We supply water-maze pools to universities and contract laboratories. They need a pneumatic escape platform that waits on the pool floor, out of a mouse's reach, and rises when the tracking software calls it.

1. Standing face 250 mm above the pool floor when lowered and 350 mm when raised. These heights suit our pools.
2. Round white top, 100 mm across, as the test protocol asks. Tops are changed often, so a swap should take under two minutes with one hand tool.
3. Lift 1 kg at 10 to 30 mm/s, without jumps that startle a mouse.
4. Work from our existing control box: 3 bar to raise, 1.5 bar to lower, relief at 4 bar, through two 3 mm hoses. Our valve block, 0.75 m of hose from the platform, throttles the air, and shuts both hoses to stop. Once stopped, the face may sink at most 3 mm when a 40 g mouse climbs on.
5. The waiting height must be settable by hand anywhere in the lowest 65 mm of travel.
6. Stand free on a flat floor, without tipping when that mouse pulls sideways at the raised top with its own weight. Footprint within 150 x 150 mm, up to the hose connections. At most 1.3 kg, since it is lifted out at arm's length.
7. Fully lowered, take a hand's 150 N on the middle of the top, or 50 N at 45 mm from its centre, without lasting damage.
8. Gaps that close while it lowers may press with 20 N at most.
9. Live in tap water with white pigment, up to 30 °C, for days at a time. It is rinsed and dried after use. Nothing electrical under water.
10. 60 units a year, at no more than 600 euros each in parts and labour. The maker is a small shop that turns, mills and laser-cuts. There is no money for moulds or dies, and one fitter assembles with ordinary bench tools.

**Design reasoning**

**What the pool asks of the lift**

The moving head, with its top, comes to about 0.25 kg, or 2.5 N. With 1 kg on it, the air must raise 12.5 N plus drag. I estimate seal drag at 6 N running and 6.6 N at break-away, and grease drag at 2.3 N at 30 mm/s. These need a test.

Lowering is the tighter case. There is only 1.5 bar, yet a closing gap may press with no more than 20 N.

The worst structural case is the hand near the rim: 50 N, 45 mm from the top's centre.

**Two rams that guide each other**

One 14 mm bore would give 154 mm², but its round rod can turn, so it needs a second rod for guidance that adds no thrust. Two rams side by side, 22 mm apart in one body, guide each other and both push. The two targets for lowering bracket their bore, with 6 mm rods and the same drag assumed:

| Bore | Up at 3 bar | Down at 1.5 bar | Spare going down, empty | Closing force without friction |
|---|---|---|---|---|
| 8 mm | 30 N | 6.6 N | under 1 N | 9 N |
| **10 mm** | 47 N | 15 N | 9 N | 17.6 N |
| 12 mm | 68 N | 25 N | 19 N | 28 N, too much |

Going up with 1 kg, the 10 mm bores leave 47 − 12.5 − 6.6 − 2.3 = 26 N for the outflow's back pressure.

**Fitting 100 mm of travel under 250 mm**

From the floor up: base 6, gasket 0.5, column 199.5, cover 1.5, gap 0.5, yoke 10.5, two 1.5 plates with a 4 spacer between them, post 10.5, insert flange 5 and top 9. That makes 250 mm.

Each bore holds a 12.5 piston, a 1.5 seal retainer, two 1 mm bumpers, the 100 stroke and a 20 rod guide: 136 mm. It is blind, and drilled and reamed from the head in one holding, so guide and piston share an axis. The depth is the shop's hardest cut.

The column is 6061-T6, hard anodised. In stainless it would weigh about 0.4 kg more and take the unit past 1.3 kg, and the deep bores would cost more machine time.

**Rising without jumps**

Air is a soft spring, estimated at 0.8 to 1.7 N/mm here. Rubber lips that break away at 10 N and run at 6 N would let the top hop, undamped, by 2 × 4 / 1.7 = 5 mm or more. Three things work against that:

- PTFE slide rings, pressed on by O-rings, break away at hardly more than they run.
- Each acetal guide has a chamber of damping grease, 5 Pa s. Over about 14 mm of a 0.035 mm gap, two guides give 2 × 5 × π × 0.006 × 0.014 / 0.000035 = 75 N s/m. Critical damping with a mouse aboard is at most 2√(1,700 × 0.3) = 45.
- A 5 mm stem on each bottom plug fills most of the 6 mm airway under the piston. Dead air in the pair falls from about 3.2 to 1.1 cm³.

**The head, and tops that come off**

The rim load lies 49 mm in front of the rods: 50 × 49 / 2 = 1,225 N·mm on each. The weakest section of their upper ends is across the 4 mm flats in the yoke: 1,225 / 11.9 mm³ = 103 MPa, against a yield of 205. A plain 4 mm rod would reach 195 MPa.

The head could be milled from one block. Laser-cut plates on a small milled yoke need less machine time, which the cost aim favours.

A threaded top would twist the slender rods at each change. Instead, a brass insert slips onto the post's plain 8 mm pin, and one nylon-tipped M3 screw locks it in a groove. The insert's 28 mm flange spreads a rim load into the acrylic.

**Setting the waiting height**

A pin through a row of holes would set the height only in steps. A 6 mm rod in a slit clamp sets it anywhere, and the lower plate lands on the rod's tip. With the rod still gripped over the block's full height, the tip stops the lift up to 77.5 mm above its lowest position.

**Standing still, and staying apart from the wrong metal**

The 125 mm stainless base weighs about 0.57 kg and is the ballast. Its flat foot reaches 60.5 mm from the centre, past the rim load at 56 mm. The unit weighs about 0.8 kg in water, so a side push at the raised top tips it at about 0.8 × 9.81 × 57 / 350 = 1.3 N.

A PET gasket and insulating shoulder washers keep the aluminium column off the base.

**How each piece is made**

A mould at an assumed 6,000 euros would add 100 euros to each of a year's 60 units, so nothing is moulded for this product.

| Pieces | Material | Process | What it asks of the shape |
|---|---|---|---|
| Base | 316 | laser blank, turned, milled | counterbores from below |
| Column | 6061-T6 | milled, reamed, hard anodised, honed | bores from the head, airways from the foot |
| Yoke, clamp block | 6061-T6 | milled | cutter radii in inside corners |
| Cover | 6061-T6 | laser, hard anodised | flat |
| Upper and lower plates | 316 | laser | flat, 0.2 mm play at dowels |
| Plate spacer | 316 | laser, drilled, reamed, tapped | flat |
| Lift rods, stop rod | 316 | turned, ground | plain running diameter |
| Thumbscrew | 316 | turned | one piece |
| Pistons, retainers, post, insert | brass C360 | turned | slots, flats and cross holes after turning |
| Guides, plugs | acetal | turned | stem cut on the tailstock |
| Top | white cast acrylic | laser blank, turned | blind holes from below |
| Gasket; bumpers | PET; nitrile | laser | flat |

**Bought parts and hoses**

Bought parts are the slide rings, wear strips, O-rings, shoulder washers, screws, cap nut, dowels and tommy bar, with miniature M5 push-ins, two tees and 3 mm polyurethane tube. The lower tee feeds both pistons from below, and the upper tee feeds both rod sides. Each has one free socket for a supply hose. The fittings' sizes must be checked against the supplier's sheet.

**Assembly and service**

1. Gasket, plugs and base go onto the column's foot, with two M4 screws from below.
2. The greased rams go in from above, then the packed guides, then the cover with two M3 screws.
3. Clamp block, stop rod and thumbscrew follow.
4. The head is built on the bench, where its screws and cap nut can be reached. It goes onto the retracted rods as one, held by two set screws.
5. Fittings, tubes and tees come next, and the top last.

For new piston and rod seals, take off the head and the cover. The guides' grease is repacked at the same time.

**Check against the brief**

| Need | Verdict |
|---|---|
| 1. Heights | Met: 250 and 350 mm |
| 2. Top | Met: 100 mm, white, one screw. Swap time to be tested |
| 3. 1 kg, smooth | 26 N to spare by calculation. Drag, smoothness and the 10 to 30 mm/s, with the buyer's valve block, to be tested |
| 4. Air supply, sinking | Hoses and pressures met. About 0.4 / 0.8 = 0.5 mm under the mouse; this and leakage to be tested |
| 5. Waiting height | Met: 77.5 mm |
| 6. Standing, size, mass | Met by calculation: tips at 1.3 N against 0.4 N; 125 x 133 mm; about 1.1 kg |
| 7. Hand loads | Met by calculation: 103 MPa in the rods, about 7 MPa in the top, where cast acrylic breaks at about 70. The rubber bumpers, under 75 N each, to be tested |
| 8. Closing force | Missed: up to 27 N without friction with 1 kg aboard, and the gaps are unguarded. Within 20 N only with the top empty (17.6 N) or a mouse aboard (18 N) |
| 9. Water | No electrics: met. Corrosion, and the seals over days in pigmented water at 30 °C, to be tested |
| 10. Cost | Not costed: parts, labour and the outside hard anodising, honing and grinding must be priced against 600 euros before release. Laser-cut plates, the aluminium column and the absence of moulds serve it |

These weak spots stay open, and the buyer has yet to be asked about the last two:

- The brass fittings and the stainless screws, plates and stop rod touch aluminium directly, so rinsing and drying matter, and any contact that pits in the corrosion test must be insulated too. A stop rod left standing on the base also bridges the insulation there.
- A full 1 kg set down on a top stopped in mid-travel would sink it by up to about 12 mm.
- A careless hand can tip the raised unit.

**Open gaps that can crush a mouse**

The gaps under yoke and plate are open: 17.6 N can still hurt a mouse, and with 1 kg aboard they press harder than the brief allows. Lowering only with the pool empty is not enough, so before release a guard must be added that keeps mice and fingers out of these gaps, and away from the stop rod's tip, over the whole travel; needs 5, 6 and 8 must then be checked again with it in place. The model doesn't have this guard yet.

What has to be worked out is its way past the clamp. A skirt hung from the head must still reach below the cover's top, at 207.5 mm, when raised. Lowered, it then ends below 107.5 mm, while the thumbscrew stands up to 118 mm, and its tommy bar up to 134.5 mm when turned upright. It has to pass the thumbscrew, elbows and tubes without pinching a finger there, leave the clamp within reach, and hold neither air nor a mouse under it. Less than 0.2 kg is left for it.

design.py (build123d, millimetres) builds the pieces and their assembly, and ends with product, the parts list, where each made piece names the folder of its shop programs. Its other words: bodies: what moves as one, the first standing still; joins: how the copies of a body hold; joints: a tree, each at 0 in the pose drawn; after: joints that move first; holds_by: the pair that keeps a setting, or hand, or load; flexible: thin and springy; stops: copies that meet at the end of a range; cables: drawn only; order: each copy with the way it comes from, and how far; show: about six seconds of the product at work; comes_out: pulls right out; tube: a soft hose that may be pinched shut; in_place: wound, tied or threaded where it sits; carries: the load of its use; yearly: how many are made in a year; spec: the ratings, loads, sizes and flows of such a product; drives: what moves each axis; tools: tool points with their payload. Part 1 of 2:

FILE: design.py
"""Rising escape platform for a water maze: a twin-rod air cylinder on a weighted base, mouse version, lowered."""
import math

from build123d import *


STROKE = 100
FIT = 0.04  # play of rods, guides and plugs; it comes off the shaft
BREAK, THREAD_START = 0.3, 0.5  # chamfers: edge break, and the start of a thread
PITCH = {3: 0.5, 4: 0.7, 5: 0.8}  # ISO metric coarse threads
CLEAR = {3: 3.4, 4: 4.5}  # ISO 273 medium clearance holes
CORNER_R = 2.1  # inside corners that a 4 mm cutter leaves

# Base
BASE_D, BASE_T = 125, 6
BASE_TOP_R, BASE_FOOT_R = 0.8, 2
RING_FIRST, RING_PITCH, RING_COUNT = 12, 2.4, 21
RING_R, RING_DEPTH = 3, 0.15
BASE_SCREWS = [(0, -6), (0, 5)]
BASE_SCREW_L, BASE_SCREW_Z = 12, 2.5  # the heads lie 0.3 above the face that it stands on
# A gasket and a shoulder washer on each screw keep the aluminium column from touching the stainless base under water
GASKET_T = 0.5
WASHER_D, WASHER_T, SLEEVE_D, SLEEVE_L, SLEEVE_BORE = 9, 0.8, 5.5, 2.5, 4.1
WASHER_ROOM_D, SLEEVE_HOLE_D = 9.5, 5.6
FOOT_Z = BASE_T + GASKET_T

# Column; its heights count from its foot
COLUMN_H, COLUMN_W = 199.5, 30
COLUMN_FRONT, COLUMN_REAR = -11, 10
ROD_PITCH, ROD_Y = 22, -7
ROD_AXES = [(side * ROD_PITCH / 2, ROD_Y) for side in (-1, 1)]
RIB_D = 12  # a rib of 10.5 would leave no wall round the bore
SEAM_Y, SEAM_W, SEAM_DEPTH = 0, 0.5, 0.3  # a fine groove down each side, behind the rib
BORE_D = 10  # H8 once anodised and honed to Ra 0.4; guide and piston share this one bore, which is open at the head
REAM_STOCK, REAM_SHORT = 0.2, 0.5  # the ledge that a reamer leaves at the floor of a blind bore
LEAD_IN = 30  # degrees, at the mouths that seals enter
LOW_PORT, HIGH_PORT = 17.5, 191.5
PORT_M, PORT_Y = 5, -15.5  # M5 x 0.8 air ports, and the face that their fittings seal on
PAD_D = 8.5  # a low pad under each fitting gives its thread depth
SEAT_D, SEAT_DEPTH = 10.5, 11.5  # wider than the piston seals, which pass the upper port without touching
AIRWAY_D = 6  # from the lower port up to the bore's floor
PLUG_BORE_D, PLUG_BORE_DEPTH = 8, 10
POCKET_W, POCKET_Y, POCKET_R = 22, 1, 5.5  # rear pocket
POCKET_FROM, POCKET_TO = 22, 186

# Low-speed seals: PTFE rings, which break away with hardly more force than they run with; an O-ring, squeezed 17%, presses each one on
SEAL_W, SEAL_ROOM = 2.3, 2.4  # width of a ring, and of its groove
SEAL_CORD, SEAL_RING_D = 1.5, 6.5  # the O-ring: it lies on the floor of the piston's groove, or round the rod seal's sleeve
PISTON_SEAL_BORE, ROD_SEAL_D, ROD_SEAL_FLANGE = 9, 9, 0.4
WIPER_H, WIPER_ROOT, WIPER_T = 1, 0.5, 0.25  # the rod seal's outer lip, which keeps pool water and pigment out
WIPER_FREE = 0.1  # it is drawn free, and bends back to the rod

# Rod guide: an acetal bearing that seats on the cone under the upper port; the rod seal lies in its open end, under the cover
GUIDE_L, GUIDE_BORE_D = 20, 6.03  # a little more play than in metal, since acetal swells
GUIDE_HEAD, GUIDE_COLLAR, GUIDE_WAIST_D = 5.5, 0.8, 9  # air runs round the waist and down two flats
GUIDE_SLOT_W, GUIDE_SLOT_H = 2.5, 0.8  # lets the air in over the bumper
SMALL_CORD, SMALL_GROOVE_W = 1, 1.3
GUIDE_RING_D, GUIDE_SEAL_D, GUIDE_SEAL_Z = 8.5, 8.9, 15.4  # the static O-ring, squeezed 20%; it stops above the port
# The guides are the lift's damper: a chamber in each keeps its running gap full of damping grease, on the dry side of the rod seal
GREASE_D, GREASE_Z, GREASE_W = 7, 2.5, 3.15
GUIDE_Z = COLUMN_H - GUIDE_L
COVER_T, COVER_HOLE_D = 1.5, 7.4
COVER_Z = FOOT_Z + COLUMN_H

# Bottom plug; its heights count from the base's top face
PLUG_CORD, PLUG_GROOVE_W, PLUG_GROOVE_D = 1.5, 2, 5.5  # O-ring squeezed 17%
PLUG_FLANGE_D, PLUG_FLANGE_T, PLUG_L, PLUG_SEAL_Z = 12, 1.4, 9, 3.5
RECESS_DEPTH = 1.5  # in the base, deeper than the flange, so that the column seats on its gasket
STEM_D, STEM_SHORT = 5, 1  # its stem fills the airway to just under the bore's floor, which keeps the air cushion small
STEM_CENTRE_D = 2.5  # a 60 degree centre hole in its tip

# Piston and rod
BUMPER_D, BUMPER_T, BUMPER_HOLE = 8.2, 1, 5.75
SPIGOT_ROOT_D, SPIGOT_D, SPIGOT_H = 5.8, 6.3, 0.7  # a barb that keeps the lower bumper on
PISTON_D, PISTON_L = 9.8, 12.5
PISTON_SEAL_Z = PISTON_L - SEAL_ROOM  # one ring seals both ways
RETAINER_T = 1.5  # it closes the seal's groove, so that the ring goes on unstretched
PISTON_SLOT_W, PISTON_SLOT_H = 1.5, 0.8  # takes a screwdriver, and lets the air past the resting bumper
STRIP_GROOVE_D, STRIP_GROOVE_W, STRIP_Z, STRIP_W, STRIP_SLIT = 8.5, 3.15, 2, 3, 0.6
ROD_Z = GUIDE_Z - STROKE - BUMPER_T
PISTON_Z = ROD_Z - RETAINER_T - PISTON_L
FLOOR_Z = PISTON_Z - BUMPER_T
STEM_TIP = GASKET_T + FLOOR_Z - STEM_SHORT
ROD_D, ROD_STUD_L = 6, 9
PILOT_D, PILOT_L, PILOT_DEPTH, PILOT_FIT = 4.5, 3.3, 2.2, 0.02  # centres retainer and piston on the rod
RELIEF_W = 1.3  # thread relief
ROD_END_D = 5.5  # thinner than the rod seal, which passes the flats without touching
FLATS_AF, FLATS_L = 4, 4.5  # for a spanner, and for the rod screw

# Head; heights count from the floor
LOBE_D = 11
YOKE_GAP, HEAD_REAR = 0.5, 7
YOKE_FRONT = -4.5  # leaves room for a socket on the cap nut
ROD_SCREW_L, ROD_SCREW_H = 10, 4  # set screws from the rear, and their height in the yoke
HEAD_SCREWS = [(side * 4.5, 0) for side in (-1, 1)]  # of the cover, and over them those of the plates
HEAD_ROOM_D, HEAD_ROOM_H = 6.5, 5.5  # counterbores for M3 heads; those in the yoke take both
PLATE_T, PLATE_GAP, PLATE_R = 1.5, 4, 0.5
PLATE_LEFT, PLATE_FRONT, PLATE_REAR = -29, -16, 12
UPPER_RIGHT, LOWER_RIGHT = 17, 19.5
LOWER_Z = 218.5
YOKE_Z = COVER_Z + COVER_T + YOKE_GAP
YOKE_H = LOWER_Z - YOKE_Z
SPACER_Z = LOWER_Z + PLATE_T
UPPER_Z = SPACER_Z + PLATE_GAP
POST_SEAT_D = 8  # the spacer's middle lobe
DOWELS = [(x, 2) for x, _ in ROD_AXES]  # pressed into the spacer; the right one is longer, and clocks the upper plate too
DOWEL_D, DOWEL_LENGTHS, DOWEL_IN_YOKE = 3, (8, 10), 3
DOWEL_TIGHT_D, DOWEL_SLIP_D, DOWEL_SLIP_DEPTH = 2.98, 3.05, 3.3  # in the spacer, and in the yoke
CUT_PLAY = 0.2  # of dowels, plugs and the post's key in laser-cut holes
POST_AT, POST_D = (0, -11), 10
POST_Z = UPPER_Z + PLATE_T
KEY_D, KEY_AF, KEY_H = 7, 5, 1.3  # keys the post in the upper plate, so that it stays while the cap nut is tightened
POST_LOW_STUD = 11  # M4
# Tops are changed often, and the slender rods must not be twisted: a top slips onto the post's plain pin, and a nylon-tipped screw locks it
# in a groove. The tip presses with 160 N at most, so a top that is wrenched slips at 0.35 N m, with 60 MPa in the fully raised rods
PIN_D, PIN_L, PIN_GROOVE_D, PIN_GROOVE_W = 8, 9.5, 7, 2.15
TOP_D, TOP_T, TOP_R, TOP_FACE = 100, 9, 1, 250
TOP_Z = TOP_FACE - TOP_T
# Each top has a flanged brass insert, reamed H7 for the pin; it is screwed on cold, and its flange spreads a load on the rim
INSERT_D, INSERT_L, INSERT_HOLE_L, INSERT_PLAY = 11, 5, 5.5, 0.1
FLANGE_D, FLANGE_T, FLANGE_PCD, FLANGE_SCREWS = 28, 5, 19, 3
FLANGE_WEB = 2  # under the sunk heads of its screws
LOCK_H = FLANGE_T / 2  # the lock screw comes from the rear, between two of them
TOP_SCREWS = [place.position for place in PolarLocations(FLANGE_PCD / 2, FLANGE_SCREWS, start_angle=30)]
POST_L = TOP_Z - FLANGE_T - POST_Z
ROD_L = LOWER_Z - FOOT_Z - ROD_Z

# Tapped holes: (length of thread, depth of the drilled hole)
FOOT_TAP, TONGUE_TAP, COVER_TAP, PISTON_TAP, TOP_TAP = (10, 13), (6.5, 8.5), (7.5, 9), (8.7, 10), (6.75, 7.5)

# Stop rod and its clamp
SIDE_X, SIDE_D, SIDE_L, SIDE_Z = -21.5, 6, 195, 20
CLAMP_Z, CLAMP_H, CLAMP_W = 108, 14, 11
CLAMP_OUT, CLAMP_IN, SLIT_W = 10.5, 4.5, 0.4  # from the rod's axis
CLAMP_SCREW_X = -7
TONGUE_END, TONGUE_SCREWS = 7, (-3.2, 3.2)
NOTCH_H = CLAMP_H + 0.1
WHEEL_D, NECK_D, NECK_L, THUMB_THREAD_L = 20, 6, 9.5, 10.5
WHEEL_T = 4
BAR_D, BAR_L, BAR_START = 2, 35, -8.5
BAR_BORE = 1  # it is a coiled spring pin, which grips a plain drilled hole

TUBE_D, TUBE_BORE = 3, 2
TUBE_GRIP = 10  # how far a tube goes in, from the face of the release collar
HEX_AF, HEX_H = 8, 2
PORT_THREAD_L, NOSE_D, NOSE_L = 3, 4, 2
FACE_GROOVE_D, FACE_GROOVE_H = 7.4, 0.78  # holds the O-ring under the hexagon
BODY_D, BAND_D, BAND_L, COLLAR_L = 5.8, 6.5, 4.3, 0.8
COLLAR_NECK_D, COLLAR_TRAVEL = 4.4, 0.6  # each socket's release collar stands off by its travel
STRAIGHT_L, STRAIGHT_BAND = 17.2, 5
ELBOW_AXIS, ELBOW_LEG, ELBOW_CROWN, ELBOW_BAND, ELBOW_NECK_D = 8.2, 14.7, 3.2, 4, 5.2
TEE_RUN, TEE_BRANCH, TEE_ARM_D, TEE_END_L, TEE_TAPER_L, TEE_RIM_R = 24, 12, 5.5, 5.5, 2, 0.3
TEE_LIE = Rot(Z=-55) * Rot(Y=10)  # leant 10 degrees, which eases the short tubes' bends to a radius of 10
LOW_TEE = Pos(-2.5, -58.5, 13.5) * TEE_LIE * Rot(X=14)
HIGH_TEE = Pos(-5, -58.5, 20.5) * TEE_LIE * Rot(X=12)
# Points that the long tubes pass on their way down, before they bend into the tee
LEFT_LONG_WAY = [(-11, -25, 130), (-12, -25.5, 80), (-14, -26.5, 50)]
RIGHT_LONG_WAY = [(11, -25, 160), (12.5, -30, 128), (14, -34.5, 98), (15.5, -40, 68), (15, -42.5, 46)]

# Bought screws and nuts: ISO 7380 and ISO 4762 (head, height, socket), ISO 4026 (socket) and DIN 1587
BUTTON_HEAD, BUTTON_SCREW_L = {3: (5.7, 1.65, 2), 4: (7.6, 2.2, 2.5)}, 8
CAP_HEAD, CAP_SCREW_L = (5.5, 3, 2.5), 10
SET_SCREW_KEY = 2
LOCK_L, LOCK_KEY, LOCK_SOCKET, TIP_D, TIP_OUT, TIP_IN = 8, 1.5, 1.8, 1.5, 0.75, 0.8  # M3 set screw with a nylon tip
DOME_AF, DOME_HEX_H, DOME_D, DOME_H, DOME_THREAD = 7, 3.2, 6.6, 8, 4.8

UP = (Align.CENTER, Align.CENTER, Align.MIN)
CUT = Mode.SUBTRACT


def round_bar(d, z0, z1, mode=Mode.ADD):
    """A cylinder on the z axis of the current locations, from z0 to z1."""
    with Locations((0, 0, z0)):
        Cylinder(d / 2, z1 - z0, align=UP, mode=mode)


def groove(d, z, width):
    """An outside groove, down to diameter d, from z up."""
    with BuildSketch(Plane.XY.offset(z)) as ring:
        Circle(d)
        Circle(d / 2, mode=CUT)
    extrude(ring.sketch, width, mode=CUT)


def rims(part, *circles):
    """The round edges of the given (diameter, height)."""
    edges = part.edges().filter_by(GeomType.CIRCLE)
    return [e for e in edges if any(abs(2 * e.radius - d) < 0.001 and abs(e.arc_center.Z - z) < 0.001 for d, z in circles)]


def tapped(m, depths, pointed=True):
    """A blind tapped hole from each current location, going down its z axis."""
    thread, drilled = depths
    core = m - PITCH[m]
    round_bar(m, -thread, 0, CUT)
    round_bar(core, -drilled, 0, CUT)
    if pointed:
        with Locations(Pos(Z=-drilled) * Rot(X=180)):
            Cone(core / 2, 0, core / 2 / math.tan(math.radians(70)), align=UP, mode=CUT)


def reamed(d, depth):
    """A blind bore with a flat floor, from each current location up its z axis."""
    round_bar(d - REAM_STOCK, 0, depth, CUT)
    round_bar(d, 0, depth - REAM_SHORT, CUT)


def flats(across, z0, z1):
    """Two flats that face +y and -y, from z0 to z1."""
    with Locations(*[(0, side * across, z0) for side in (-1, 1)]):
        Box(2 * across, across, z1 - z0, align=UP, mode=CUT)


def lead_in(wide, narrow, mode=Mode.ADD):
    """A seal's lead-in from each current location, narrowing up its z axis."""
    Cone(wide / 2, narrow / 2, lead_in_length(wide, narrow), align=UP, mode=mode)


def lead_in_length(wide, narrow):
    return (wide - narrow) / 2 / math.tan(math.radians(LEAD_IN))


def relief_d(m):
    return round(m - 1.4 * PITCH[m], 1)


def make_base():
    with BuildPart() as base:
        round_bar(BASE_D, 0, BASE_T)
        fillet(rims(base, (BASE_D, BASE_T)), BASE_TOP_R)
        fillet(rims(base, (BASE_D, 0)), BASE_FOOT_R)
        with BuildSketch(Plane.XZ):  # concentric rings
            with Locations(*[(RING_FIRST + i * RING_PITCH, BASE_T - RING_DEPTH + RING_R) for i in range(RING_COUNT)]):
                Circle(RING_R)
        revolve(axis=Axis.Z, mode=CUT)
        with Locations(*ROD_AXES):  # the plugs' flanges lie here and locate the column
            round_bar(PLUG_FLANGE_D, BASE_T - RECESS_DEPTH, BASE_T, CUT)
        with Locations(*[Pos(*at) * Rot(X=180) for at in BASE_SCREWS]):
            CounterBoreHole(SLEEVE_HOLE_D / 2, WASHER_ROOM_D / 2, BASE_SCREW_Z + WASHER_T)
    return base.part


def column_outline():
    with BuildSketch() as outline:
        with Locations((0, (COLUMN_FRONT + COLUMN_REAR) / 2)):
            Rectangle(COLUMN_W, COLUMN_REAR - COLUMN_FRONT)
        with Locations(*ROD_AXES):
            Circle(RIB_D / 2)
    return outline.sketch


def make_foot_gasket():
    with BuildPart() as gasket:
        extrude(column_outline(), GASKET_T)
        with Locations(*ROD_AXES):
            Hole((PLUG_BORE_D + CUT_PLAY) / 2)
        with Locations(*BASE_SCREWS):
            Hole(CLEAR[4] / 2)
    return gasket.part


def make_column():
    ports = [Pos(x, PORT_Y, z) * Rot(X=90) for x, _ in ROD_AXES for z in (LOW_PORT, HIGH_PORT)]
    floor = Plane.XZ.offset(-POCKET_Y)
    with BuildPart() as column:
        extrude(column_outline(), COLUMN_H)
        with Locations(*[(side * COLUMN_W / 2, SEAM_Y) for side in (-1, 1)]):
            Box(2 * SEAM_DEPTH, SEAM_W, COLUMN_H, align=UP, mode=CUT)
        with Locations(*ports):
            round_bar(PAD_D, PORT_Y - ROD_Y, 0)
        with Locations(*[Pos(*at, COLUMN_H) * Rot(X=180) for at in ROD_AXES]):  # from the head: bore and guide seat
            reamed(BORE_D, COLUMN_H - FLOOR_Z)
            round_bar(SEAT_D, 0, SEAT_DEPTH, CUT)
            lead_in(SEAT_D + 2 * BREAK, BORE_D, CUT)
            with Locations((0, 0, SEAT_DEPTH)):
                lead_in(SEAT_D, BORE_D - REAM_STOCK, CUT)
        with Locations(*ROD_AXES):  # from the foot: airway and plug seat
            round_bar(AIRWAY_D, 0, FLOOR_Z, CUT)
            reamed(PLUG_BORE_D, PLUG_BORE_DEPTH)
            lead_in(PLUG_BORE_D + 2 * BREAK, PLUG_BORE_D - REAM_STOCK, CUT)
        with Locations(*ports):
            round_bar(PORT_M, PORT_Y - ROD_Y, 0, CUT)
        with BuildSketch(floor):  # rear pocket, and the notch that clocks the clamp block
            with Locations((0, (POCKET_FROM + POCKET_TO) / 2)):
                RectangleRounded(POCKET_W, POCKET_TO - POCKET_FROM, POCKET_R)
            with Locations((-COLUMN_W / 2, CLAMP_Z - FOOT_Z)):
                Rectangle(COLUMN_W / 2, NOTCH_H)
        extrude(amount=POCKET_Y - COLUMN_REAR, mode=CUT)
        with Locations(*[Pos(x, POCKET_Y, CLAMP_Z - FOOT_Z) * Rot(X=-90) for x in TONGUE_SCREWS]):
            tapped(3, TONGUE_TAP)
        with Locations(*[Pos(*at) * Rot(X=180) for at in BASE_SCREWS]):
            tapped(4, FOOT_TAP)
        with Locations(*[(*at, COLUMN_H) for at in HEAD_SCREWS]):
            tapped(3, COVER_TAP)
    return column.part


def guide_shoulder():
    """The height at which the guide's cone meets its collar."""
    return GUIDE_L - SEAT_DEPTH - lead_in_length(SEAT_D, SEAT_D - FIT)


def make_rod_guide():
    head, foot, shoulder = SEAT_D - FIT, BORE_D - FIT, guide_shoulder()
    waist = shoulder + GUIDE_COLLAR
    with BuildPart() as guide:
        round_bar(foot, 0, shoulder)
        round_bar(head, shoulder, GUIDE_L)
        with Locations(Pos(Z=shoulder) * Rot(X=180)):
            lead_in(head, foot)
        groove(GUIDE_WAIST_D, waist, GUIDE_L - GUIDE_HEAD - waist)
        groove(GUIDE_SEAL_D, GUIDE_SEAL_Z, SMALL_GROOVE_W)
        Hole(GUIDE_BORE_D / 2)
        round_bar(ROD_SEAL_D, GUIDE_L - SEAL_ROOM, GUIDE_L, CUT)
        round_bar(GREASE_D, GREASE_Z, GREASE_Z + GREASE_W, CUT)
        chamfer(rims(guide, (foot, 0), (GUIDE_BORE_D, 0), (ROD_SEAL_D, GUIDE_L)), BREAK)
        flats(GUIDE_WAIST_D, 0, waist)
        Box(GUIDE_SLOT_W, 2 * BORE_D, GUIDE_SLOT_H, align=UP, mode=CUT)
    return guide.part


def make_cover():
    with BuildPart() as cover:
        extrude(yoke_outline(), COVER_T)
        with Locations(*ROD_AXES):
            Hole(COVER_HOLE_D / 2)
        with Locations(*HEAD_SCREWS):
            Hole(CLEAR[3] / 2)
    return cover.part


def make_bottom_plug():
    with BuildPart() as plug:
        round_bar(PLUG_FLANGE_D - 2 * FIT, -RECESS_DEPTH, PLUG_FLANGE_T - RECESS_DEPTH)
        round_bar(PLUG_BORE_D - FIT, PLUG_FLANGE_T - RECESS_DEPTH, PLUG_L)
        round_bar(STEM_D, PLUG_L, STEM_TIP)
        with Locations(Pos(Z=STEM_TIP) * Rot(X=180)):
            lead_in(STEM_CENTRE_D, 0, CUT)
        chamfer(rims(plug, (PLUG_BORE_D - FIT, PLUG_L), (PLUG_FLANGE_D - 2 * FIT, -RECESS_DEPTH)), BREAK)
        groove(PLUG_GROOVE_D, PLUG_SEAL_Z, PLUG_GROOVE_W)
    return plug.part


def make_piston():
    """It screws onto the rod with locking compound; the thread is blind, so no air gets through."""
    with BuildPart() as piston:
        round_bar(PISTON_D, 0, PISTON_L)
        with Locations((0, 0, -SPIGOT_H)):
            Cone(SPIGOT_D / 2, SPIGOT_ROOT_D / 2, SPIGOT_H, align=UP)
        groove(SEAL_RING_D, PISTON_SEAL_Z, SEAL_ROOM)
        groove(STRIP_GROOVE_D, STRIP_Z, STRIP_GROOVE_W)
        with Locations((0, 0, PISTON_L)):
            tapped(4, PISTON_TAP)
            round_bar(PILOT_D, -PILOT_DEPTH, 0, CUT)
        chamfer(rims(piston, (PISTON_D, 0), (SEAL_RING_D, PISTON_L), (PILOT_D, PISTON_L)), BREAK)
        with Locations((0, 0, -SPIGOT_H)):
            Box(2 * PISTON_D, PISTON_SLOT_W, SPIGOT_H + PISTON_SLOT_H, align=UP, mode=CUT)
    return piston.part


def make_seal_retainer():
    """It is clamped between the piston and the rod's shoulder."""
    with BuildPart() as retainer:
        round_bar(PISTON_D, 0, RETAINER_T)
        Hole(PILOT_D / 2)
        chamfer(rims(retainer, (PISTON_D, RETAINER_T), (PILOT_D, RETAINER_T)), BREAK)
    return retainer.part


def make_lift_rod():
    """Its upper end passes through the yoke and bears on the lower plate."""
    body, end, neck = ROD_D - FIT, ROD_END_D - FIT, ROD_L - YOKE_H
    full = neck - lead_in_length(body, end)
    with BuildPart() as rod:
        round_bar(body, 0, full)
        with Locations((0, 0, full)):
            lead_in(body, end)
        round_bar(end, neck, ROD_L)
        round_bar(PILOT_D - PILOT_FIT, -PILOT_L, 0)
        round_bar(4, -ROD_STUD_L, -PILOT_L)
        chamfer(rims(rod, (4, -ROD_STUD_L), (end, ROD_L)), THREAD_START)
        groove(relief_d(4), -PILOT_L - RELIEF_W, RELIEF_W)
        flats(FLATS_AF, neck + ROD_SCREW_H - FLATS_L / 2, neck + ROD_SCREW_H + FLATS_L / 2)
    return rod.part


def make_bumper():
    with BuildPart() as bumper:
        round_bar(BUMPER_D, 0, BUMPER_T)
        Hole(BUMPER_HOLE / 2)
    return bumper.part


def yoke_outline():
    with BuildSketch() as outline:
        with Locations((0, YOKE_FRONT)):
            Rectangle(COLUMN_W, HEAD_REAR - YOKE_FRONT, align=(Align.CENTER, Align.MIN))
        with Locations(*ROD_AXES):
            Circle(LOBE_D / 2)
        fillet(outline.vertices().filter_by_position(Axis.Y, (ROD_Y + YOKE_FRONT) / 2, 0), CORNER_R)
        fillet(outline.vertices().group_by(Axis.Y)[-1], PLATE_R)
    return outline.sketch


def make_yoke():
    """It ties the two rods together, and carries the plates."""
    with BuildPart() as yoke:
        extrude(yoke_outline(), YOKE_H)
        with Locations(*ROD_AXES):
            Hole(ROD_END_D / 2)
        chamfer(rims(yoke, (ROD_END_D, 0)), BREAK)
        with Locations(*[Pos(*at, ROD_SCREW_H) * Rot(X=-90) for at in ROD_AXES]):  # M4, for the rod screws
            round_bar(4, 0, HEAD_REAR - ROD_Y, CUT)
        with Locations(*[Pos(*at) * Rot(X=180) for at in HEAD_SCREWS]):
            CounterBoreHole(CLEAR[3] / 2, HEAD_ROOM_D / 2, HEAD_ROOM_H)
        with Locations(*DOWELS):
            round_bar(DOWEL_SLIP_D, YOKE_H - DOWEL_SLIP_DEPTH, YOKE_H, CUT)
        chamfer(rims(yoke, (DOWEL_SLIP_D, YOKE_H)), BREAK)
    return yoke.part


def plate_outline(right):
    with BuildSketch() as outline:
        with Locations((PLATE_LEFT, PLATE_FRONT)):
            RectangleRounded(right - PLATE_LEFT, PLATE_REAR - PLATE_FRONT, PLATE_R, align=Align.MIN)
    return outline.sketch


def make_lower_plate():
    with BuildPart() as plate:
        extrude(plate_outline(LOWER_RIGHT), PLATE_T)
        with Locations(*HEAD_SCREWS):
            Hole(CLEAR[3] / 2)
        with Locations(*DOWELS):
            Hole((DOWEL_D + CUT_PLAY) / 2)
        with Locations(POST_AT):
            Hole(CLEAR[4] / 2)
    return plate.part


def key_hole():
    with BuildSketch() as hole:
        with Locations(POST_AT):
            Circle((KEY_D + CUT_PLAY) / 2)
            Rectangle(POST_D, KEY_AF + CUT_PLAY, mode=Mode.INTERSECT)
    return hole.sketch


def make_upper_plate():
    with BuildPart() as plate:
        extrude(plate_outline(UPPER_RIGHT), PLATE_T)
        extrude(key_hole(), PLATE_T, mode=CUT)
        with Locations(DOWELS[1]):
            Hole((DOWEL_D + CUT_PLAY) / 2)
    return plate.part


def spacer_outline():
    with BuildSketch() as outline:
        with Locations((0, COLUMN_FRONT)):
            Rectangle(COLUMN_W, HEAD_REAR - COLUMN_FRONT, align=(Align.CENTER, Align.MIN))
        with Locations(*[(side * COLUMN_W / 2, COLUMN_FRONT) for side in (-1, 1)]):
            Rectangle(COLUMN_W - ROD_PITCH, LOBE_D, mode=CUT)
        with Locations(*ROD_AXES):
            Circle(LOBE_D / 2)
        with Locations(POST_AT):
            Circle(POST_SEAT_D / 2)
        fillet(outline.vertices().group_by(Axis.Y)[-1], PLATE_R)
    return outline.sketch


def make_plate_spacer():
    """It takes the post's load to the plate screws, which come up through the yoke."""
    with BuildPart() as spacer:
        extrude(spacer_outline(), PLATE_GAP)
        with Locations(*HEAD_SCREWS):  # M3
            Hole(3 / 2)
        with Locations(*DOWELS):
            Hole(DOWEL_TIGHT_D / 2)
        chamfer(rims(spacer, (DOWEL_TIGHT_D, PLATE_GAP)), BREAK)
        with Locations(POST_AT):
            Hole(CLEAR[4] / 2)
    return spacer.part


def make_post():
    with BuildPart() as post:
        round_bar(KEY_D, -KEY_H, 0)
        chamfer(rims(post, (KEY_D, -KEY_H)), BREAK)
        flats(KEY_AF, -KEY_H, 0)
        round_bar(POST_D, 0, POST_L)
        round_bar(4, -POST_LOW_STUD, 0)
        round_bar(PIN_D - FIT, POST_L, POST_L + PIN_L)
        chamfer(rims(post, (POST_D, 0), (POST_D, POST_L)), BREAK)
        chamfer(rims(post, (4, -POST_LOW_STUD), (PIN_D - FIT, POST_L + PIN_L)), THREAD_START)
        groove(PIN_GROOVE_D, POST_L + LOCK_H - PIN_GROOVE_W / 2, PIN_GROOVE_W)
    return post.part


def make_top():
    with BuildPart() as top:
        round_bar(TOP_D, 0, TOP_T)
        fillet(rims(top, (TOP_D, 0), (TOP_D, TOP_T)), TOP_R)
        round_bar(INSERT_D, 0, INSERT_HOLE_L, CUT)
        chamfer(rims(top, (INSERT_D, 0)), BREAK)
        with Locations(*[Pos(at) * Rot(X=180) for at in TOP_SCREWS]):
            tapped(3, TOP_TAP, pointed=False)
    return top.part


def make_top_insert():
    """Its flange bears on the top's underside at z = 0."""
    with BuildPart() as insert:
        round_bar(FLANGE_D, -FLANGE_T, 0)
        round_bar(INSERT_D - INSERT_PLAY, 0, INSERT_L)
        Hole(PIN_D / 2)
        chamfer(rims(insert, (FLANGE_D, -FLANGE_T), (FLANGE_D, 0), (INSERT_D - INSERT_PLAY, INSERT_L), (PIN_D, -FLANGE_T)), BREAK)
        with Locations(*[Pos(at.X, at.Y, -FLANGE_T) * Rot(X=180) for at in TOP_SCREWS]):
            CounterBoreHole(CLEAR[3] / 2, HEAD_ROOM_D / 2, FLANGE_T - FLANGE_WEB)
        with Locations(Pos(Z=LOCK_H - FLANGE_T) * Rot(X=-90)):  # M3, for the lock screw
            round_bar(3, 0, FLANGE_D, CUT)
    return insert.part


def make_clamp_block():
    """Around the stop rod's axis; the tongue reaches into the column's rear pocket.
    The thin wall opposite the slit is its hinge, under steady load in water, hence 6061, which is proof against stress corrosion."""
    half, end = CLAMP_W / 2, TONGUE_END - SIDE_X
    with BuildPart() as block:
        with BuildSketch() as outline:
            Polygon((-CLAMP_OUT, -half), (CLAMP_IN, -half), (CLAMP_IN, POCKET_Y), (end, POCKET_Y), (end, half), (-CLAMP_OUT, half), align=None)
            fillet(outline.vertices().sort_by_distance((CLAMP_IN, POCKET_Y))[0], CORNER_R)
            Circle(SIDE_D / 2, mode=CUT)
        extrude(amount=CLAMP_H / 2, both=True)
        chamfer(rims(block, (SIDE_D, CLAMP_H / 2), (SIDE_D, -CLAMP_H / 2)), BREAK)
        Box(CLAMP_OUT, SLIT_W, CLAMP_H, align=(Align.MAX, Align.CENTER, Align.CENTER), mode=CUT)
        with Locations(Pos(CLAMP_SCREW_X) * Rot(X=90)):  # clear in the front jaw, M4 in the rear one
            round_bar(CLEAR[4], 0, half, CUT)
            round_bar(4, -half, 0, CUT)
        with Locations(*[Pos(x - SIDE_X) * Rot(X=90) for x in TONGUE_SCREWS]):
            Hole(CLEAR[3] / 2)
    return block.part


def make_stop_rod():
    """The lower plate lands on its tip, which sets the depth at which the top waits."""
    with BuildPart() as rod:
        round_bar(SIDE_D - FIT, 0, SIDE_L)
        chamfer(rod.edges().filter_by(GeomType.CIRCLE), BREAK)
    return rod.part


def make_thumbscrew():
    """Its neck bears on the clamp's front jaw at z = 0."""
    with BuildPart() as screw:
        round_bar(4, -THUMB_THREAD_L, 0)
        round_bar(NECK_D, 0, NECK_L)
        round_bar(WHEEL_D, NECK_L, NECK_L + WHEEL_T)
        chamfer(rims(screw, (WHEEL_D, NECK_L), (WHEEL_D, NECK_L + WHEEL_T)), BREAK)
        chamfer(rims(screw, (4, -THUMB_THREAD_L)), THREAD_START)
        with Locations(Pos(Z=NECK_L + WHEEL_T / 2) * Rot(Y=90)):  # drilled for the tommy bar
            Cylinder(BAR_D / 2, 2 * WHEEL_D, mode=CUT)
    return screw.part


# Bought parts

def make_tommy_bar():
    with BuildPart() as bar:
        round_bar(BAR_D, 0, BAR_L)
        chamfer(bar.edges().filter_by(GeomType.CIRCLE), 0.2)
        Hole(BAR_BORE / 2)
    return bar.part


def make_o_ring(bore, cord):
    with BuildPart() as ring:
        Torus((bore + cord) / 2, cord / 2)
    return ring.part


def make_piston_seal():
    with BuildPart() as seal:
        round_bar(BORE_D, 0, SEAL_W)
        Hole(PISTON_SEAL_BORE / 2)
    return seal.part


def make_rod_seal():
    """Its flange bears on the cover at z = 0; the sleeve lies below it, and the wiper lip stands above."""
    rod, sleeve, flange = (ROD_D - FIT) / 2, SEAL_RING_D / 2, (ROD_SEAL_D - FIT) / 2
    with BuildPart() as seal:
        with BuildSketch(Plane.XZ):
            Polygon((rod, 0), (rod, -SEAL_W), (sleeve, -SEAL_W), (sleeve, -ROD_SEAL_FLANGE), (flange, -ROD_SEAL_FLANGE), (flange, 0),
                    (rod + WIPER_ROOT, 0), (rod - WIPER_FREE + WIPER_T, WIPER_H), (rod - WIPER_FREE, WIPER_H), align=None)
        revolve(axis=Axis.Z)
    return seal.part


def make_wear_strip():
    with BuildPart() as ring:
        round_bar(BORE_D - FIT, 0, STRIP_W)
        Hole(STRIP_GROOVE_D / 2)
        Box(BORE_D, STRIP_SLIT, STRIP_W, align=(Align.MIN, Align.CENTER, Align.MIN), mode=CUT)
    return ring.part


def make_shoulder_washer():
    with BuildPart() as washer:
        round_bar(WASHER_D, 0, WASHER_T)
        round_bar(SLEEVE_D, WASHER_T, WASHER_T + SLEEVE_L)
        Hole(SLEEVE_BORE / 2)
    return washer.part


def make_dowel(length):
    with BuildPart() as dowel:
        round_bar(DOWEL_D, 0, length)
        chamfer(dowel.edges().filter_by(GeomType.CIRCLE), BREAK)
    return dowel.part


def hexagon(across, z0, z1, mode=Mode.ADD):
    with BuildSketch(Plane.XY.offset(z0)) as outline:
        RegularPolygon(across / 2, 6, major_radius=False, rotation=30)
    extrude(outline.sketch, z1 - z0, mode=mode)


def make_button_screw(m, length):
    head, high, key = BUTTON_HEAD[m]
    with BuildPart() as screw:
        round_bar(m, -length, 0)
        round_bar(head, 0, high)
        fillet(rims(screw, (head, high)), high - 0.25)
        chamfer(rims(screw, (m, -length)), BREAK)
        hexagon(key, high / 3, high, CUT)
    return screw.part


def make_cap_screw():
    head, high, key = CAP_HEAD
    with BuildPart() as screw:
        round_bar(3, -CAP_SCREW_L, 0)
        round_bar(head, 0, high)
        chamfer(rims(screw, (head, high), (3, -CAP_SCREW_L)), BREAK)
        hexagon(key, high / 2, high, CUT)
    return screw.part


def make_set_screw():
    with BuildPart() as screw:
        round_bar(4, -ROD_SCREW_L, 0)
        chamfer(rims(screw, (4, -ROD_SCREW_L)), THREAD_START)
        hexagon(SET_SCREW_KEY, -1.25 * SET_SCREW_KEY, 0, CUT)
    return screw.part


def make_lock_screw():
    """The end of its nylon tip lies on z = 0."""
    with BuildPart() as screw:
        round_bar(3, TIP_OUT, LOCK_L)
        chamfer(screw.edges().filter_by(GeomType.CIRCLE), BREAK)
        round_bar(TIP_D, TIP_OUT, TIP_OUT + TIP_IN, CUT)
        hexagon(LOCK_KEY, LOCK_L - LOCK_SOCKET, LOCK_L, CUT)
    return screw.part


def make_lock_tip():
    with BuildPart() as tip:
        round_bar(TIP_D, 0, TIP_OUT + TIP_IN)
        chamfer(rims(tip, (TIP_D, 0)), 0.1)
    return tip.part


def make_cap_nut():
    with BuildPart() as nut:
        round_bar(DOME_D, 0, DOME_H)
        fillet(rims(nut, (DOME_D, DOME_H)), DOME_D / 2 - 0.1)
        hexagon(DOME_AF, 0, DOME_HEX_H)
        round_bar(4, 0, DOME_THREAD, CUT)
    return nut.part


def make_fitting_stud():
    """The hexagon seats on z = 0; the fitting's body swivels on the nose."""
    corners = HEX_AF / math.cos(math.radians(30))
    with BuildPart() as stud:
        round_bar(corners, 0, HEX_H)
        chamfer(rims(stud, (corners, HEX_H)), 0.5)
        hexagon(HEX_AF, 0, HEX_H, Mode.INTERSECT)
        round_bar(FACE_GROOVE_D, 0, FACE_GROOVE_H, CUT)
        round_bar(PORT_M, -PORT_THREAD_L, FACE_GROOVE_H)
        round_bar(NOSE_D, HEX_H, HEX_H + NOSE_L)
        Hole(TUBE_BORE / 2)
    return stud.part


def push_in_socket(end):
    """The release collar, whose face lies at end, and the room for the tube; grab ring and seal are left undrawn"""
    round_bar(COLLAR_NECK_D, end - COLLAR_L - COLLAR_TRAVEL, end - COLLAR_L)
    round_bar(BAND_D, end - COLLAR_L, end)
    round_bar(TUBE_D, end - TUBE_GRIP, end, CUT)


def fitting_leg(start, band, end):
    """The leg of a fitting that takes the tube, with its band."""
    round_bar(BODY_D, start, end - COLLAR_L - COLLAR_TRAVEL)
    round_bar(BAND_D, band, band + BAND_L)
    push_in_socket(end)


def make_straight_body():
    with BuildPart() as body:
        fitting_leg(HEX_H, STRAIGHT_BAND, STRAIGHT_L)
        round_bar(NOSE_D, HEX_H, HEX_H + NOSE_L, CUT)
        Hole(TUBE_BORE / 2)
    return body.part


def make_elbow_body():
    leg = Pos(Z=ELBOW_AXIS) * Rot(X=90)
    with BuildPart() as body:
        round_bar(ELBOW_NECK_D, HEX_H, ELBOW_AXIS)
        round_bar(BAND_D - BREAK, HEX_H, HEX_H + COLLAR_L)
        fillet(rims(body, (BAND_D - BREAK, HEX_H + COLLAR_L)), 0.4)
        with Locations(leg):
            fitting_leg(-ELBOW_CROWN, ELBOW_BAND, ELBOW_LEG)
            round_bar(TUBE_BORE + BREAK, -TUBE_BORE * 0.7, ELBOW_LEG, CUT)
        round_bar(NOSE_D, HEX_H, HEX_H + NOSE_L, CUT)
        round_bar(TUBE_BORE, HEX_H, ELBOW_AXIS, CUT)
    return body.part


def make_tee():
    """The run lies along x, the branch along +y."""
    arms = [(Rot(Y=90), TEE_RUN / 2), (Rot(Y=-90), TEE_RUN / 2), (Rot(X=-90), TEE_BRANCH)]
    with BuildPart() as tee:
        Cylinder(TEE_ARM_D / 2, TEE_RUN - 2 * TEE_END_L, rotation=(0, 90, 0))
        with Locations(Rot(X=-90)):
            round_bar(TEE_ARM_D - BREAK, 0, TEE_BRANCH - TEE_END_L)
        for way, reach in arms:
            with Locations(way * Pos(Z=reach - TEE_END_L - TEE_TAPER_L)):  # each socket blends into its arm
                Cone(TEE_ARM_D / 2 - BREAK, BAND_D / 2, TEE_TAPER_L, align=UP)
            with Locations(way):
                round_bar(BAND_D, reach - TEE_END_L, reach - COLLAR_L - COLLAR_TRAVEL)
                push_in_socket(reach)
        faces = tee.faces().filter_by(GeomType.PLANE).sort_by_distance((0, 0, 0))[-len(arms):]
        fillet([face.outer_wire().edge() for face in faces], TEE_RIM_R)
        Cylinder((TUBE_BORE + BREAK) / 2, TEE_RUN, rotation=(0, 90, 0), mode=CUT)
        with Locations(Rot(X=-90)):
            round_bar(TUBE_BORE, 0, TEE_BRANCH, CUT)
    return tee.part


def between_bends(start, leaving, end, arriving):
    """Where two tangent arcs meet that lead from start to end, with these directions and tangents of one length."""
    chord, skew = end - start, 2 * (1 - leaving.dot(arriving))
    ahead = chord.dot(leaving + arriving)
    tangent = (math.sqrt(ahead ** 2 + skew * chord.length ** 2) - ahead) / skew
    return (start + end + (leaving - arriving) * tangent) / 2


def make_tube(fitting, tee, way=()):
    """From the mouth of a fitting through the points of its way, and in two bends into the mouth of a tee; the z axis of a mouth points out of it."""
    a, b = Plane(fitting), Plane(tee)
    with BuildPart() as tube:
        for d, past, mode in ((TUBE_D, 0, Mode.ADD), (TUBE_BORE, 1, CUT)):
            start = a.origin - a.z_dir * (TUBE_GRIP + past)
            with BuildLine() as path:
                run = Line(start, a.origin)
                if way:
                    run = Spline(a.origin, *way, tangents=(a.z_dir, (Vector(way[-1]) - Vector(way[-2])).normalized()), tangent_scalars=(1, 1))
                bend = TangentArc(run @ 1, between_bends(run @ 1, run % 1, b.origin, -b.z_dir), tangent=run % 1)
                TangentArc(bend @ 1, b.origin, tangent=bend % 1)
                Line(b.origin, b.origin - b.z_dir * (TUBE_GRIP + past))
            with BuildSketch(Plane(start, z_dir=a.z_dir)):
                Circle(d / 2)
            sweep(path=path.wire(), mode=mode)
    return tube.part

# Places
PLUGS = [Pos(x, y, BASE_T) for x, y in ROD_AXES]
GUIDES, PISTONS, RODS = ([Pos(x, y, FOOT_Z + z) for x, y in ROD_AXES] for z in (GUIDE_Z, PISTON_Z, ROD_Z))
DOWN = Rot(X=180)
TOP = Pos(*POST_AT, TOP_Z)
LOCK = TOP * Pos(0, PIN_GROOVE_D / 2, LOCK_H - FLANGE_T) * Rot(X=-90)
LOW_PORTS, HIGH_PORTS = ([Pos(x, PORT_Y, FOOT_Z + z) * Rot(X=90) for x, _ in ROD_AXES] for z in (LOW_PORT, HIGH_PORT))
LOW_MOUTHS = [at * Pos(Z=STRAIGHT_L) for at in LOW_PORTS]
HIGH_MOUTHS = [at * Pos(0, -ELBOW_LEG, ELBOW_AXIS) * Rot(X=90) for at in HIGH_PORTS]
RUN_MOUTH, BRANCH_MOUTH = Pos(X=-TEE_RUN / 2) * Rot(Y=-90), Pos(Y=TEE_BRANCH) * Rot(X=-90)
THUMB = Pos(SIDE_X + CLAMP_SCREW_X, -CLAMP_W / 2, CLAMP_Z) * Rot(X=90)

if __name__ == "__main__":
    column, guide, plug, piston, rod = make_column(), make_rod_guide(), make_bottom_plug(), make_piston(), make_lift_rod()
    bumper, strip, washer, tee = make_bumper(), make_wear_strip(), make_shoulder_washer(), make_tee()
    elbow, straight, elbow_stud, straight_stud = make_elbow_body(), make_straight_body(), make_fitting_stud(), make_fitting_stud()
    piston_seal, rod_seal, retainer = make_piston_seal(), make_rod_seal(), make_seal_retainer()
    piston_ring, rod_ring = make_o_ring(SEAL_RING_D, SEAL_CORD), make_o_ring(SEAL_RING_D, SEAL_CORD)
    plug_seal, guide_seal, port_seal = make_o_ring(PLUG_GROOVE_D, PLUG_CORD), make_o_ring(GUIDE_RING_D, SMALL_CORD), make_o_ring(PORT_M, SMALL_CORD)
    base_screw, cover_screw, top_screw = make_button_screw(4, BASE_SCREW_L), make_button_screw(3, BUTTON_SCREW_L), make_button_screw(3, BUTTON_SCREW_L)
    rod_screw, plate_screw, clamp_screw = make_set_screw(), make_cap_screw(), make_cap_screw()
    assembly = Compound(children=[
        Pos() * make_base(),  # Base-1
        Pos(Z=BASE_T) * make_foot_gasket(),  # Foot gasket-1
        Pos(Z=FOOT_Z) * column,  # Column-1
        *[Pos(*at, BASE_SCREW_Z) * washer for at in BASE_SCREWS],  # Shoulder washer
        *[Pos(*at, BASE_SCREW_Z) * DOWN * base_screw for at in BASE_SCREWS],  # Base screw
        *[at * plug for at in PLUGS],  # Bottom plug
        *[at * Pos(Z=PLUG_SEAL_Z + PLUG_GROOVE_W / 2) * plug_seal for at in PLUGS],  # Plug O-ring
        *[at * guide for at in GUIDES],  # Rod guide
        *[at * Pos(Z=GUIDE_L) * rod_seal for at in GUIDES],  # Rod seal
        *[at * Pos(Z=GUIDE_L - (SEAL_ROOM + ROD_SEAL_FLANGE) / 2) * rod_ring for at in GUIDES],  # Rod O-ring
        *[at * Pos(Z=GUIDE_SEAL_Z + SMALL_GROOVE_W / 2) * guide_seal for at in GUIDES],  # Guide O-ring
        Pos(Z=COVER_Z) * make_cover(),  # Cover-1
        *[Pos(*at, COVER_Z + COVER_T) * cover_screw for at in HEAD_SCREWS],  # Cover screw
        *[at * piston for at in PISTONS],  # Piston
        *[at * Pos(Z=PISTON_SEAL_Z + (SEAL_ROOM - SEAL_W) / 2) * piston_seal for at in PISTONS],  # Piston seal
        *[at * Pos(Z=PISTON_SEAL_Z + SEAL_ROOM / 2) * piston_ring for at in PISTONS],  # Piston O-ring
        *[at * Pos(Z=PISTON_L) * retainer for at in PISTONS],  # Seal retainer
        *[at * Pos(Z=STRIP_Z + (STRIP_GROOVE_W - STRIP_W) / 2) * strip for at in PISTONS],  # Wear strip
        *[at * rod for at in RODS],  # Lift rod
        *[at * Pos(Z=z) * bumper for z in (-BUMPER_T, PISTON_L + RETAINER_T) for at in PISTONS],  # Bumper
        Pos(Z=YOKE_Z) * make_yoke(),  # Yoke-1
        *[Pos(x, y + FLATS_AF / 2 + ROD_SCREW_L, YOKE_Z + ROD_SCREW_H) * Rot(X=-90) * rod_screw for x, y in ROD_AXES],  # Rod screw
        Pos(Z=LOWER_Z) * make_lower_plate(),  # Lower plate-1
        Pos(Z=SPACER_Z) * make_plate_spacer(),  # Plate spacer-1
        Pos(*DOWELS[0], LOWER_Z - DOWEL_IN_YOKE) * make_dowel(DOWEL_LENGTHS[0]),  # Short dowel-1
        Pos(*DOWELS[1], LOWER_Z - DOWEL_IN_YOKE) * make_dowel(DOWEL_LENGTHS[1]),  # Long dowel-1
        *[Pos(*at, YOKE_Z + HEAD_ROOM_H) * DOWN * plate_screw for at in HEAD_SCREWS],  # Plate screw
        Pos(Z=UPPER_Z) * make_upper_plate(),  # Upper plate-1
        Pos(*POST_AT, POST_Z) * make_post(),  # Post-1
        Pos(*POST_AT, LOWER_Z) * DOWN * make_cap_nut(),  # Cap nut-1
        TOP * make_top(),  # Top-1
        TOP * make_top_insert(),  # Top insert-1
        *[TOP * Pos(at.X, at.Y, -FLANGE_WEB) * DOWN * top_screw for at in TOP_SCREWS],  # Top screw
        LOCK * make_lock_screw(),  # Lock screw-1
        LOCK * make_lock_tip(),  # Lock screw tip-1
        Pos(SIDE_X, 0, CLAMP_Z) * make_clamp_block(),  # Clamp block-1
        *[Pos(x, CLAMP_W / 2, CLAMP_Z) * Rot(X=-90) * clamp_screw for x in TONGUE_SCREWS],  # Clamp screw
        Pos(SIDE_X, 0, SIDE_Z) * make_stop_rod(),  # Stop rod-1
        THUMB * make_thumbscrew(),  # Thumbscrew-1
        THUMB * Pos(BAR_START, 0, NECK_L + WHEEL_T / 2) * Rot(Y=90) * make_tommy_bar(),  # Tommy bar-1
        *[at * elbow_stud for at in HIGH_PORTS],  # Elbow stud
        *[at * elbow for at in HIGH_PORTS],  # Elbow body
        *[at * straight_stud for at in LOW_PORTS],  # Straight fitting stud
        *[at * straight for at in LOW_PORTS],  # Straight fitting body
        *[at * Pos(Z=FACE_GROOVE_H / 2) * port_seal for at in HIGH_PORTS + LOW_PORTS],  # Port O-ring
        *[at * tee for at in (LOW_TEE, HIGH_TEE)],  # Tee
        Pos() * make_tube(HIGH_MOUTHS[0], HIGH_TEE * RUN_MOUTH, LEFT_LONG_WAY),  # Left long tube-1
        Pos() * make_tube(HIGH_MOUTHS[1], HIGH_TEE * BRANCH_MOUTH, RIGHT_LONG_WAY),  # Right long tube-1
        Pos() * make_tube(LOW_MOUTHS[0], LOW_TEE * RUN_MOUTH),  # Left short tube-1
        Pos() * make_tube(LOW_MOUTHS[1], LOW_TEE * BRANCH_MOUTH),  # Right short tube-1
    ])


def thread(male, m, start, end):
    return {"male": male, "d": m, "pitch": PITCH[m], "from": list(start), "to": list(end)}


def made(folder, material, finish, *threads):
    return {"folder": folder, "material": material, "finish": finish, **({"threads": list(threads)} if threads else {})}


def o_ring(bore, cord):
    return {"bought": f"ORING {bore}x{cord}", "material": "rubber NBR", "finish": "black rubber"}


def ptfe_seal(name, grams):
    return {"bought": f"{name}, filled PTFE, low-speed, 10 bar", "material": "PTFE", "finish": "dark grey plastic", "grams": grams, "flexible": True}


def screw(name):
    return {"bought": name, "material": "stainless steel 316", "finish": "stainless steel"}


def put(name, way, travel):
    return {"put": name if isinstance(name, list) else [name], "from": way, "travel": travel}


def copies(name, count):
    return [f"{name}-{i + 1}" for i in range(count)]


def both(*names):
    return [copy for name in names for copy in copies(name, 2)]


def point(place):
    return [round(v, 2) for v in place.position]


STEEL, BRIGHT = "stainless steel 316", "polished stainless steel"
ALLOY, ACETAL = "aluminium 6061-T6", "acetal (POM)"
ELBOW, STRAIGHT = f"miniature push-in elbow M5, {TUBE_D} mm tube, swivelling, 10 bar", f"miniature push-in fitting M5, {TUBE_D} mm tube, straight, 10 bar"
LOCK_SCREW = f"set screw with nylon tip M3 x {LOCK_L}, socket {LOCK_KEY}, stainless"
PORT_THREAD = [thread(True, PORT_M, (0, 0, 0), (0, 0, -PORT_THREAD_L))]
TUBES = ["Left long tube", "Right long tube", "Left short tube", "Right short tube"]
ABOVE, BELOW, FRONT, REAR, RIGHT = [0, 0, 1], [0, 0, -1], [0, -1, 0], [0, 1, 0], [1, 0, 0]
AIR_BAR, AIR_PEAK_BAR = 3, 4  # working and highest air pressure
LIFT_AREA = 2 * math.pi * BORE_D ** 2 / 4
TIP_GAP = LOWER_Z - SIDE_Z - SIDE_L
LIFT_SPEED = 30  # mm/s; the speed controls slow it to 10
SET_DEPTH = 70
WAITING = SET_DEPTH - TIP_GAP
INLET = Pos(X=TEE_RUN / 2 - 1)

product = {
    "name": "Pneumatic rising escape platform for a water maze",
    "yearly": 60,
    "pieces": {
        "Base": made("base", STEEL, BRIGHT),
        "Foot gasket": made("foot_gasket", "PET", "clear"),
        "Column": made("column", ALLOY, "polished aluminium"),
        "Rod guide": made("rod_guide", ACETAL, "black plastic"),
        "Cover": made("cover", ALLOY, "polished aluminium"),
        "Bottom plug": made("bottom_plug", ACETAL, "black plastic"),
        "Piston": made("piston", "brass C360", "brass", thread(False, 4, (0, 0, PISTON_L - PILOT_DEPTH), (0, 0, PISTON_L - PISTON_TAP[0]))),
        "Seal retainer": made("seal_retainer", "brass C360", "brass"),
        "Lift rod": made("lift_rod", STEEL, BRIGHT, thread(True, 4, (0, 0, -PILOT_L - RELIEF_W), (0, 0, -ROD_STUD_L))),
        "Bumper": made("bumper", "rubber NBR", "black rubber"),
        "Yoke": made("yoke", ALLOY, "polished aluminium"),
        "Lower plate": made("lower_plate", STEEL, BRIGHT),
        "Upper plate": made("upper_plate", STEEL, BRIGHT),
        "Plate spacer": made("plate_spacer", STEEL, BRIGHT),
        "Post": made("post", "brass C360", "brass"),
        "Top": made("top", "acrylic", "white plastic"),
        "Top insert": made("top_insert", "brass C360", "brass"),
        "Clamp block": made("clamp_block", ALLOY, "aluminium", thread(False, 4, (CLAMP_SCREW_X, SLIT_W / 2, 0), (CLAMP_SCREW_X, CLAMP_W / 2, 0))),
        "Stop rod": made("stop_rod", STEEL, BRIGHT),
        "Thumbscrew": made("thumbscrew", STEEL, "stainless steel", thread(True, 4, (0, 0, -2), (0, 0, -THUMB_THREAD_L))),
        "Tommy bar": {"bought": f"coiled spring pin ISO 8748 {BAR_D} x {BAR_L}, heavy duty, stainless", "material": "stainless spring steel 301",
                      "finish": "stainless steel", "grams": 0.65},
        "Base screw": screw(f"ISO7380 M4x{BASE_SCREW_L}"),
        "Shoulder washer": {"bought": f"insulating shoulder washer M4, flange {WASHER_D} x {WASHER_T}, sleeve {SLEEVE_D} x {SLEEVE_L}, glass-filled PPS",
                            "material": "PPS-GF40", "finish": "black plastic", "grams": 0.1},
        "Cover screw": screw(f"ISO7380 M3x{BUTTON_SCREW_L}"),
        "Top screw": screw(f"ISO7380 M3x{BUTTON_SCREW_L}"),
        "Lock screw": {**screw(LOCK_SCREW), "grams": 0.28, "threads": [thread(True, 3, (0, 0, TIP_OUT), (0, 0, LOCK_L))]},
        "Lock screw tip": {"bought": LOCK_SCREW, "material": "PA6", "finish": "white plastic", "grams": 0.003},
        "Rod screw": screw(f"ISO4026 M4x{ROD_SCREW_L}"),
        "Plate screw": screw(f"ISO4762 M3x{CAP_SCREW_L}"),
        "Clamp screw": screw(f"ISO4762 M3x{CAP_SCREW_L}"),
        "Cap nut": screw("DIN1587 M4"),
        "Short dowel": screw(f"ISO2338 {DOWEL_D}x{DOWEL_LENGTHS[0]}"),
        "Long dowel": screw(f"ISO2338 {DOWEL_D}x{DOWEL_LENGTHS[1]}"),
        "Wear strip": {"bought": "slit piston guide ring for bore 10 and groove 8.5, 3 wide, wall 0.73, filled PTFE", "material": "PTFE",
                       "finish": "dark grey plastic", "grams": 0.14, "flexible": True},
        "Piston seal": ptfe_seal(f"double-acting piston slide ring {PISTON_SEAL_BORE} x {BORE_D} x {SEAL_W}", 0.07),
        "Rod seal": ptfe_seal(f"flanged rod slide ring {ROD_D} x {ROD_SEAL_D} x {SEAL_W} with wiper lip", 0.06),
        "Piston O-ring": o_ring(SEAL_RING_D, SEAL_CORD),
        "Rod O-ring": o_ring(SEAL_RING_D, SEAL_CORD),
        "Plug O-ring": o_ring(PLUG_GROOVE_D, PLUG_CORD),
        "Guide O-ring": o_ring(GUIDE_RING_D, SMALL_CORD),
        "Port O-ring": o_ring(PORT_M, SMALL_CORD),
        "Elbow stud": {"bought": ELBOW, "material": "brass", "finish": "chrome", "grams": 1.4, "threads": PORT_THREAD},
        "Elbow body": {"bought": ELBOW, "material": "brass", "finish": "brass", "grams": 3},
        "Straight fitting stud": {"bought": STRAIGHT, "material": "brass", "finish": "chrome", "grams": 1.4, "threads": PORT_THREAD},
        "Straight fitting body": {"bought": STRAIGHT, "material": "brass", "finish": "brass", "grams": 2.2},
        "Tee": {"bought": f"miniature push-in tee, {TUBE_D} mm tube, 10 bar", "material": "PBT", "finish": "#1f78d8 plastic", "grams": 0.8},
        **{name: {"bought": f"polyurethane air tube {TUBE_D} x {TUBE_BORE}, clear, 8 bar, bends to a radius of 8", "material": "TPU", "finish": "clear", "flexible": True, "tube": TUBE_D} for name in TUBES},
    },
    "bodies": {
        "frame": ["Base-1", "Column-1"],
        "carriage": [*both("Piston", "Piston seal", "Piston O-ring", "Seal retainer", "Wear strip", "Lift rod", "Rod screw", "Plate screw"), *copies("Bumper", 4),
                     "Yoke-1", "Lower plate-1", "Plate spacer-1", "Short dowel-1", "Long dowel-1", "Upper plate-1", "Post-1", "Cap nut-1",
                     "Top-1", "Top insert-1", *copies("Top screw", FLANGE_SCREWS), "Lock screw-1", "Lock screw tip-1"],
        "stop rod": ["Stop rod-1"],
        "thumbwheel": ["Thumbscrew-1", "Tommy bar-1"],
    },
    # Screws, cap nut and pistons go in with locking compound, which also keeps water out of the threads; the top's screws go in dry,
    # since it would craze the acrylic. Bores, the post's pin, lock screw and thumbscrew get waterproof PTFE grease; the guides' chambers
    # are packed with silicone damping grease of 5 Pa s.
    "joins": [
        *[join for i in (1, 2) for join in (
            [f"Bumper-{i}", f"Piston-{i}", "press"], [f"Bumper-{i + 2}", f"Lift rod-{i}", "press"],  # stretched over the barb, and onto the rod
            # Each tube's end is held by the grab ring of its push-in socket
            [f"{TUBES[i - 1]}-1", f"Elbow body-{i}", "press"], [f"{TUBES[i - 1]}-1", "Tee-2", "press"],
            [f"{TUBES[i + 1]}-1", f"Straight fitting body-{i}", "press"], [f"{TUBES[i + 1]}-1", "Tee-1", "press"])],
        ["Tommy bar-1", "Thumbscrew-1", "press"],
        ["Short dowel-1", "Plate spacer-1", "press"], ["Long dowel-1", "Plate spacer-1", "press"],
    ],
    "joints": [
        {"name": "lift", "type": "slide", "on": "frame", "moves": "carriage", "at": [0, ROD_Y, COVER_Z], "axis": ABOVE, "range": [0, STROKE]},
        {"name": "clamp", "type": "screw", "on": "frame", "moves": "thumbwheel", "at": point(THUMB), "axis": FRONT, "pitch": PITCH[4], "range": [0, 16 * 360], "comes_out": True},
        {"name": "waiting height", "type": "slide", "on": "frame", "moves": "stop rod", "at": [SIDE_X, 0, CLAMP_Z], "axis": ABOVE,
         "range": [BASE_T - SIDE_Z, CLAMP_Z - CLAMP_H / 2 - SIDE_Z], "after": {"lift": STROKE, "clamp": 180}, "comes_out": True, "holds_by": ["Clamp block-1", "Stop rod-1"]},
    ],
    "stops": [
        {"joint": "lift", "at": 0, "between": ["Bumper-1", "Column-1"]},
        {"joint": "lift", "at": STROKE, "between": ["Bumper-3", "Rod guide-1"]},
        {"joint": "waiting height", "at": BASE_T - SIDE_Z, "between": ["Stop rod-1", "Base-1"]},
    ],
    # They give 47 N up at 3 bar, and 15 N down at 1.5. The PTFE rings take an estimated 6 N running and 6.6 N to break away, the grease 2.3 N at 30 mm/s;
    # the carriage weighs 2.5 N and the payload 10 N. That leaves 26 N going up loaded, which the outflow's back pressure takes, and 9 N going down empty.
    "drives": [{"joint": "lift", "by": ["Column-1", "Piston-1"], "rated": round(LIFT_AREA * AIR_BAR / 10), "peak": round(LIFT_AREA * AIR_PEAK_BAR / 10), "speed": LIFT_SPEED, "brake": False}],
    "tools": [{"on": "Top-1", "at": [*POST_AT, TOP_FACE], "payload_kg": 1}],
    # Supply: air at 3 bar to raise and 1.5 bar to lower (a relief valve opens at 4), 1.5 l/min at most, from the dry control box (compressor, filter,
    # two regulators, 5/3 closed-centre valve, 24 V 2 A supply, USB board, stop switch), which stands apart. The raise hose enters the free port of Tee-1
    # and reaches both pistons' undersides by the short tubes; the lower hose enters Tee-2 and reaches the rod sides by the long tubes.
    # Both hoses pass a valve block outside the pool's wall, 0.75 m of 3 mm tube from the tees. In each, from the box toward the cylinder, lie:
    #   a dual speed control, with one needle for the inflow (0.24 l/min raises at 10 mm/s) and one for the outflow;
    #   a hold valve, a 2/2 poppet that is tight both ways and shut without current (24 V 2 W; its driver feeds it through the stop switch);
    #   one half of the release valve, a sprung push button that vents both hoses at once, unthrottled, and needs no current.
    # Stop: the stop switch, a loss of power or the end of a step shuts both hold valves and vents nothing, so the two sides stay in balance;
    # the top halts within 3 mm and keeps its load. The stop switch also cuts the compressor and the 5/3 valve.
    # Pinch: the gaps under yoke and plate close with 12 N (18 without friction), and only between trials; the release button ends that within 0.3 s.
    # After a release, and at power-up, the controller lowers first, so that every rise starts against a charged rod side.
    # Nothing electric goes under water.
    "cables": [],
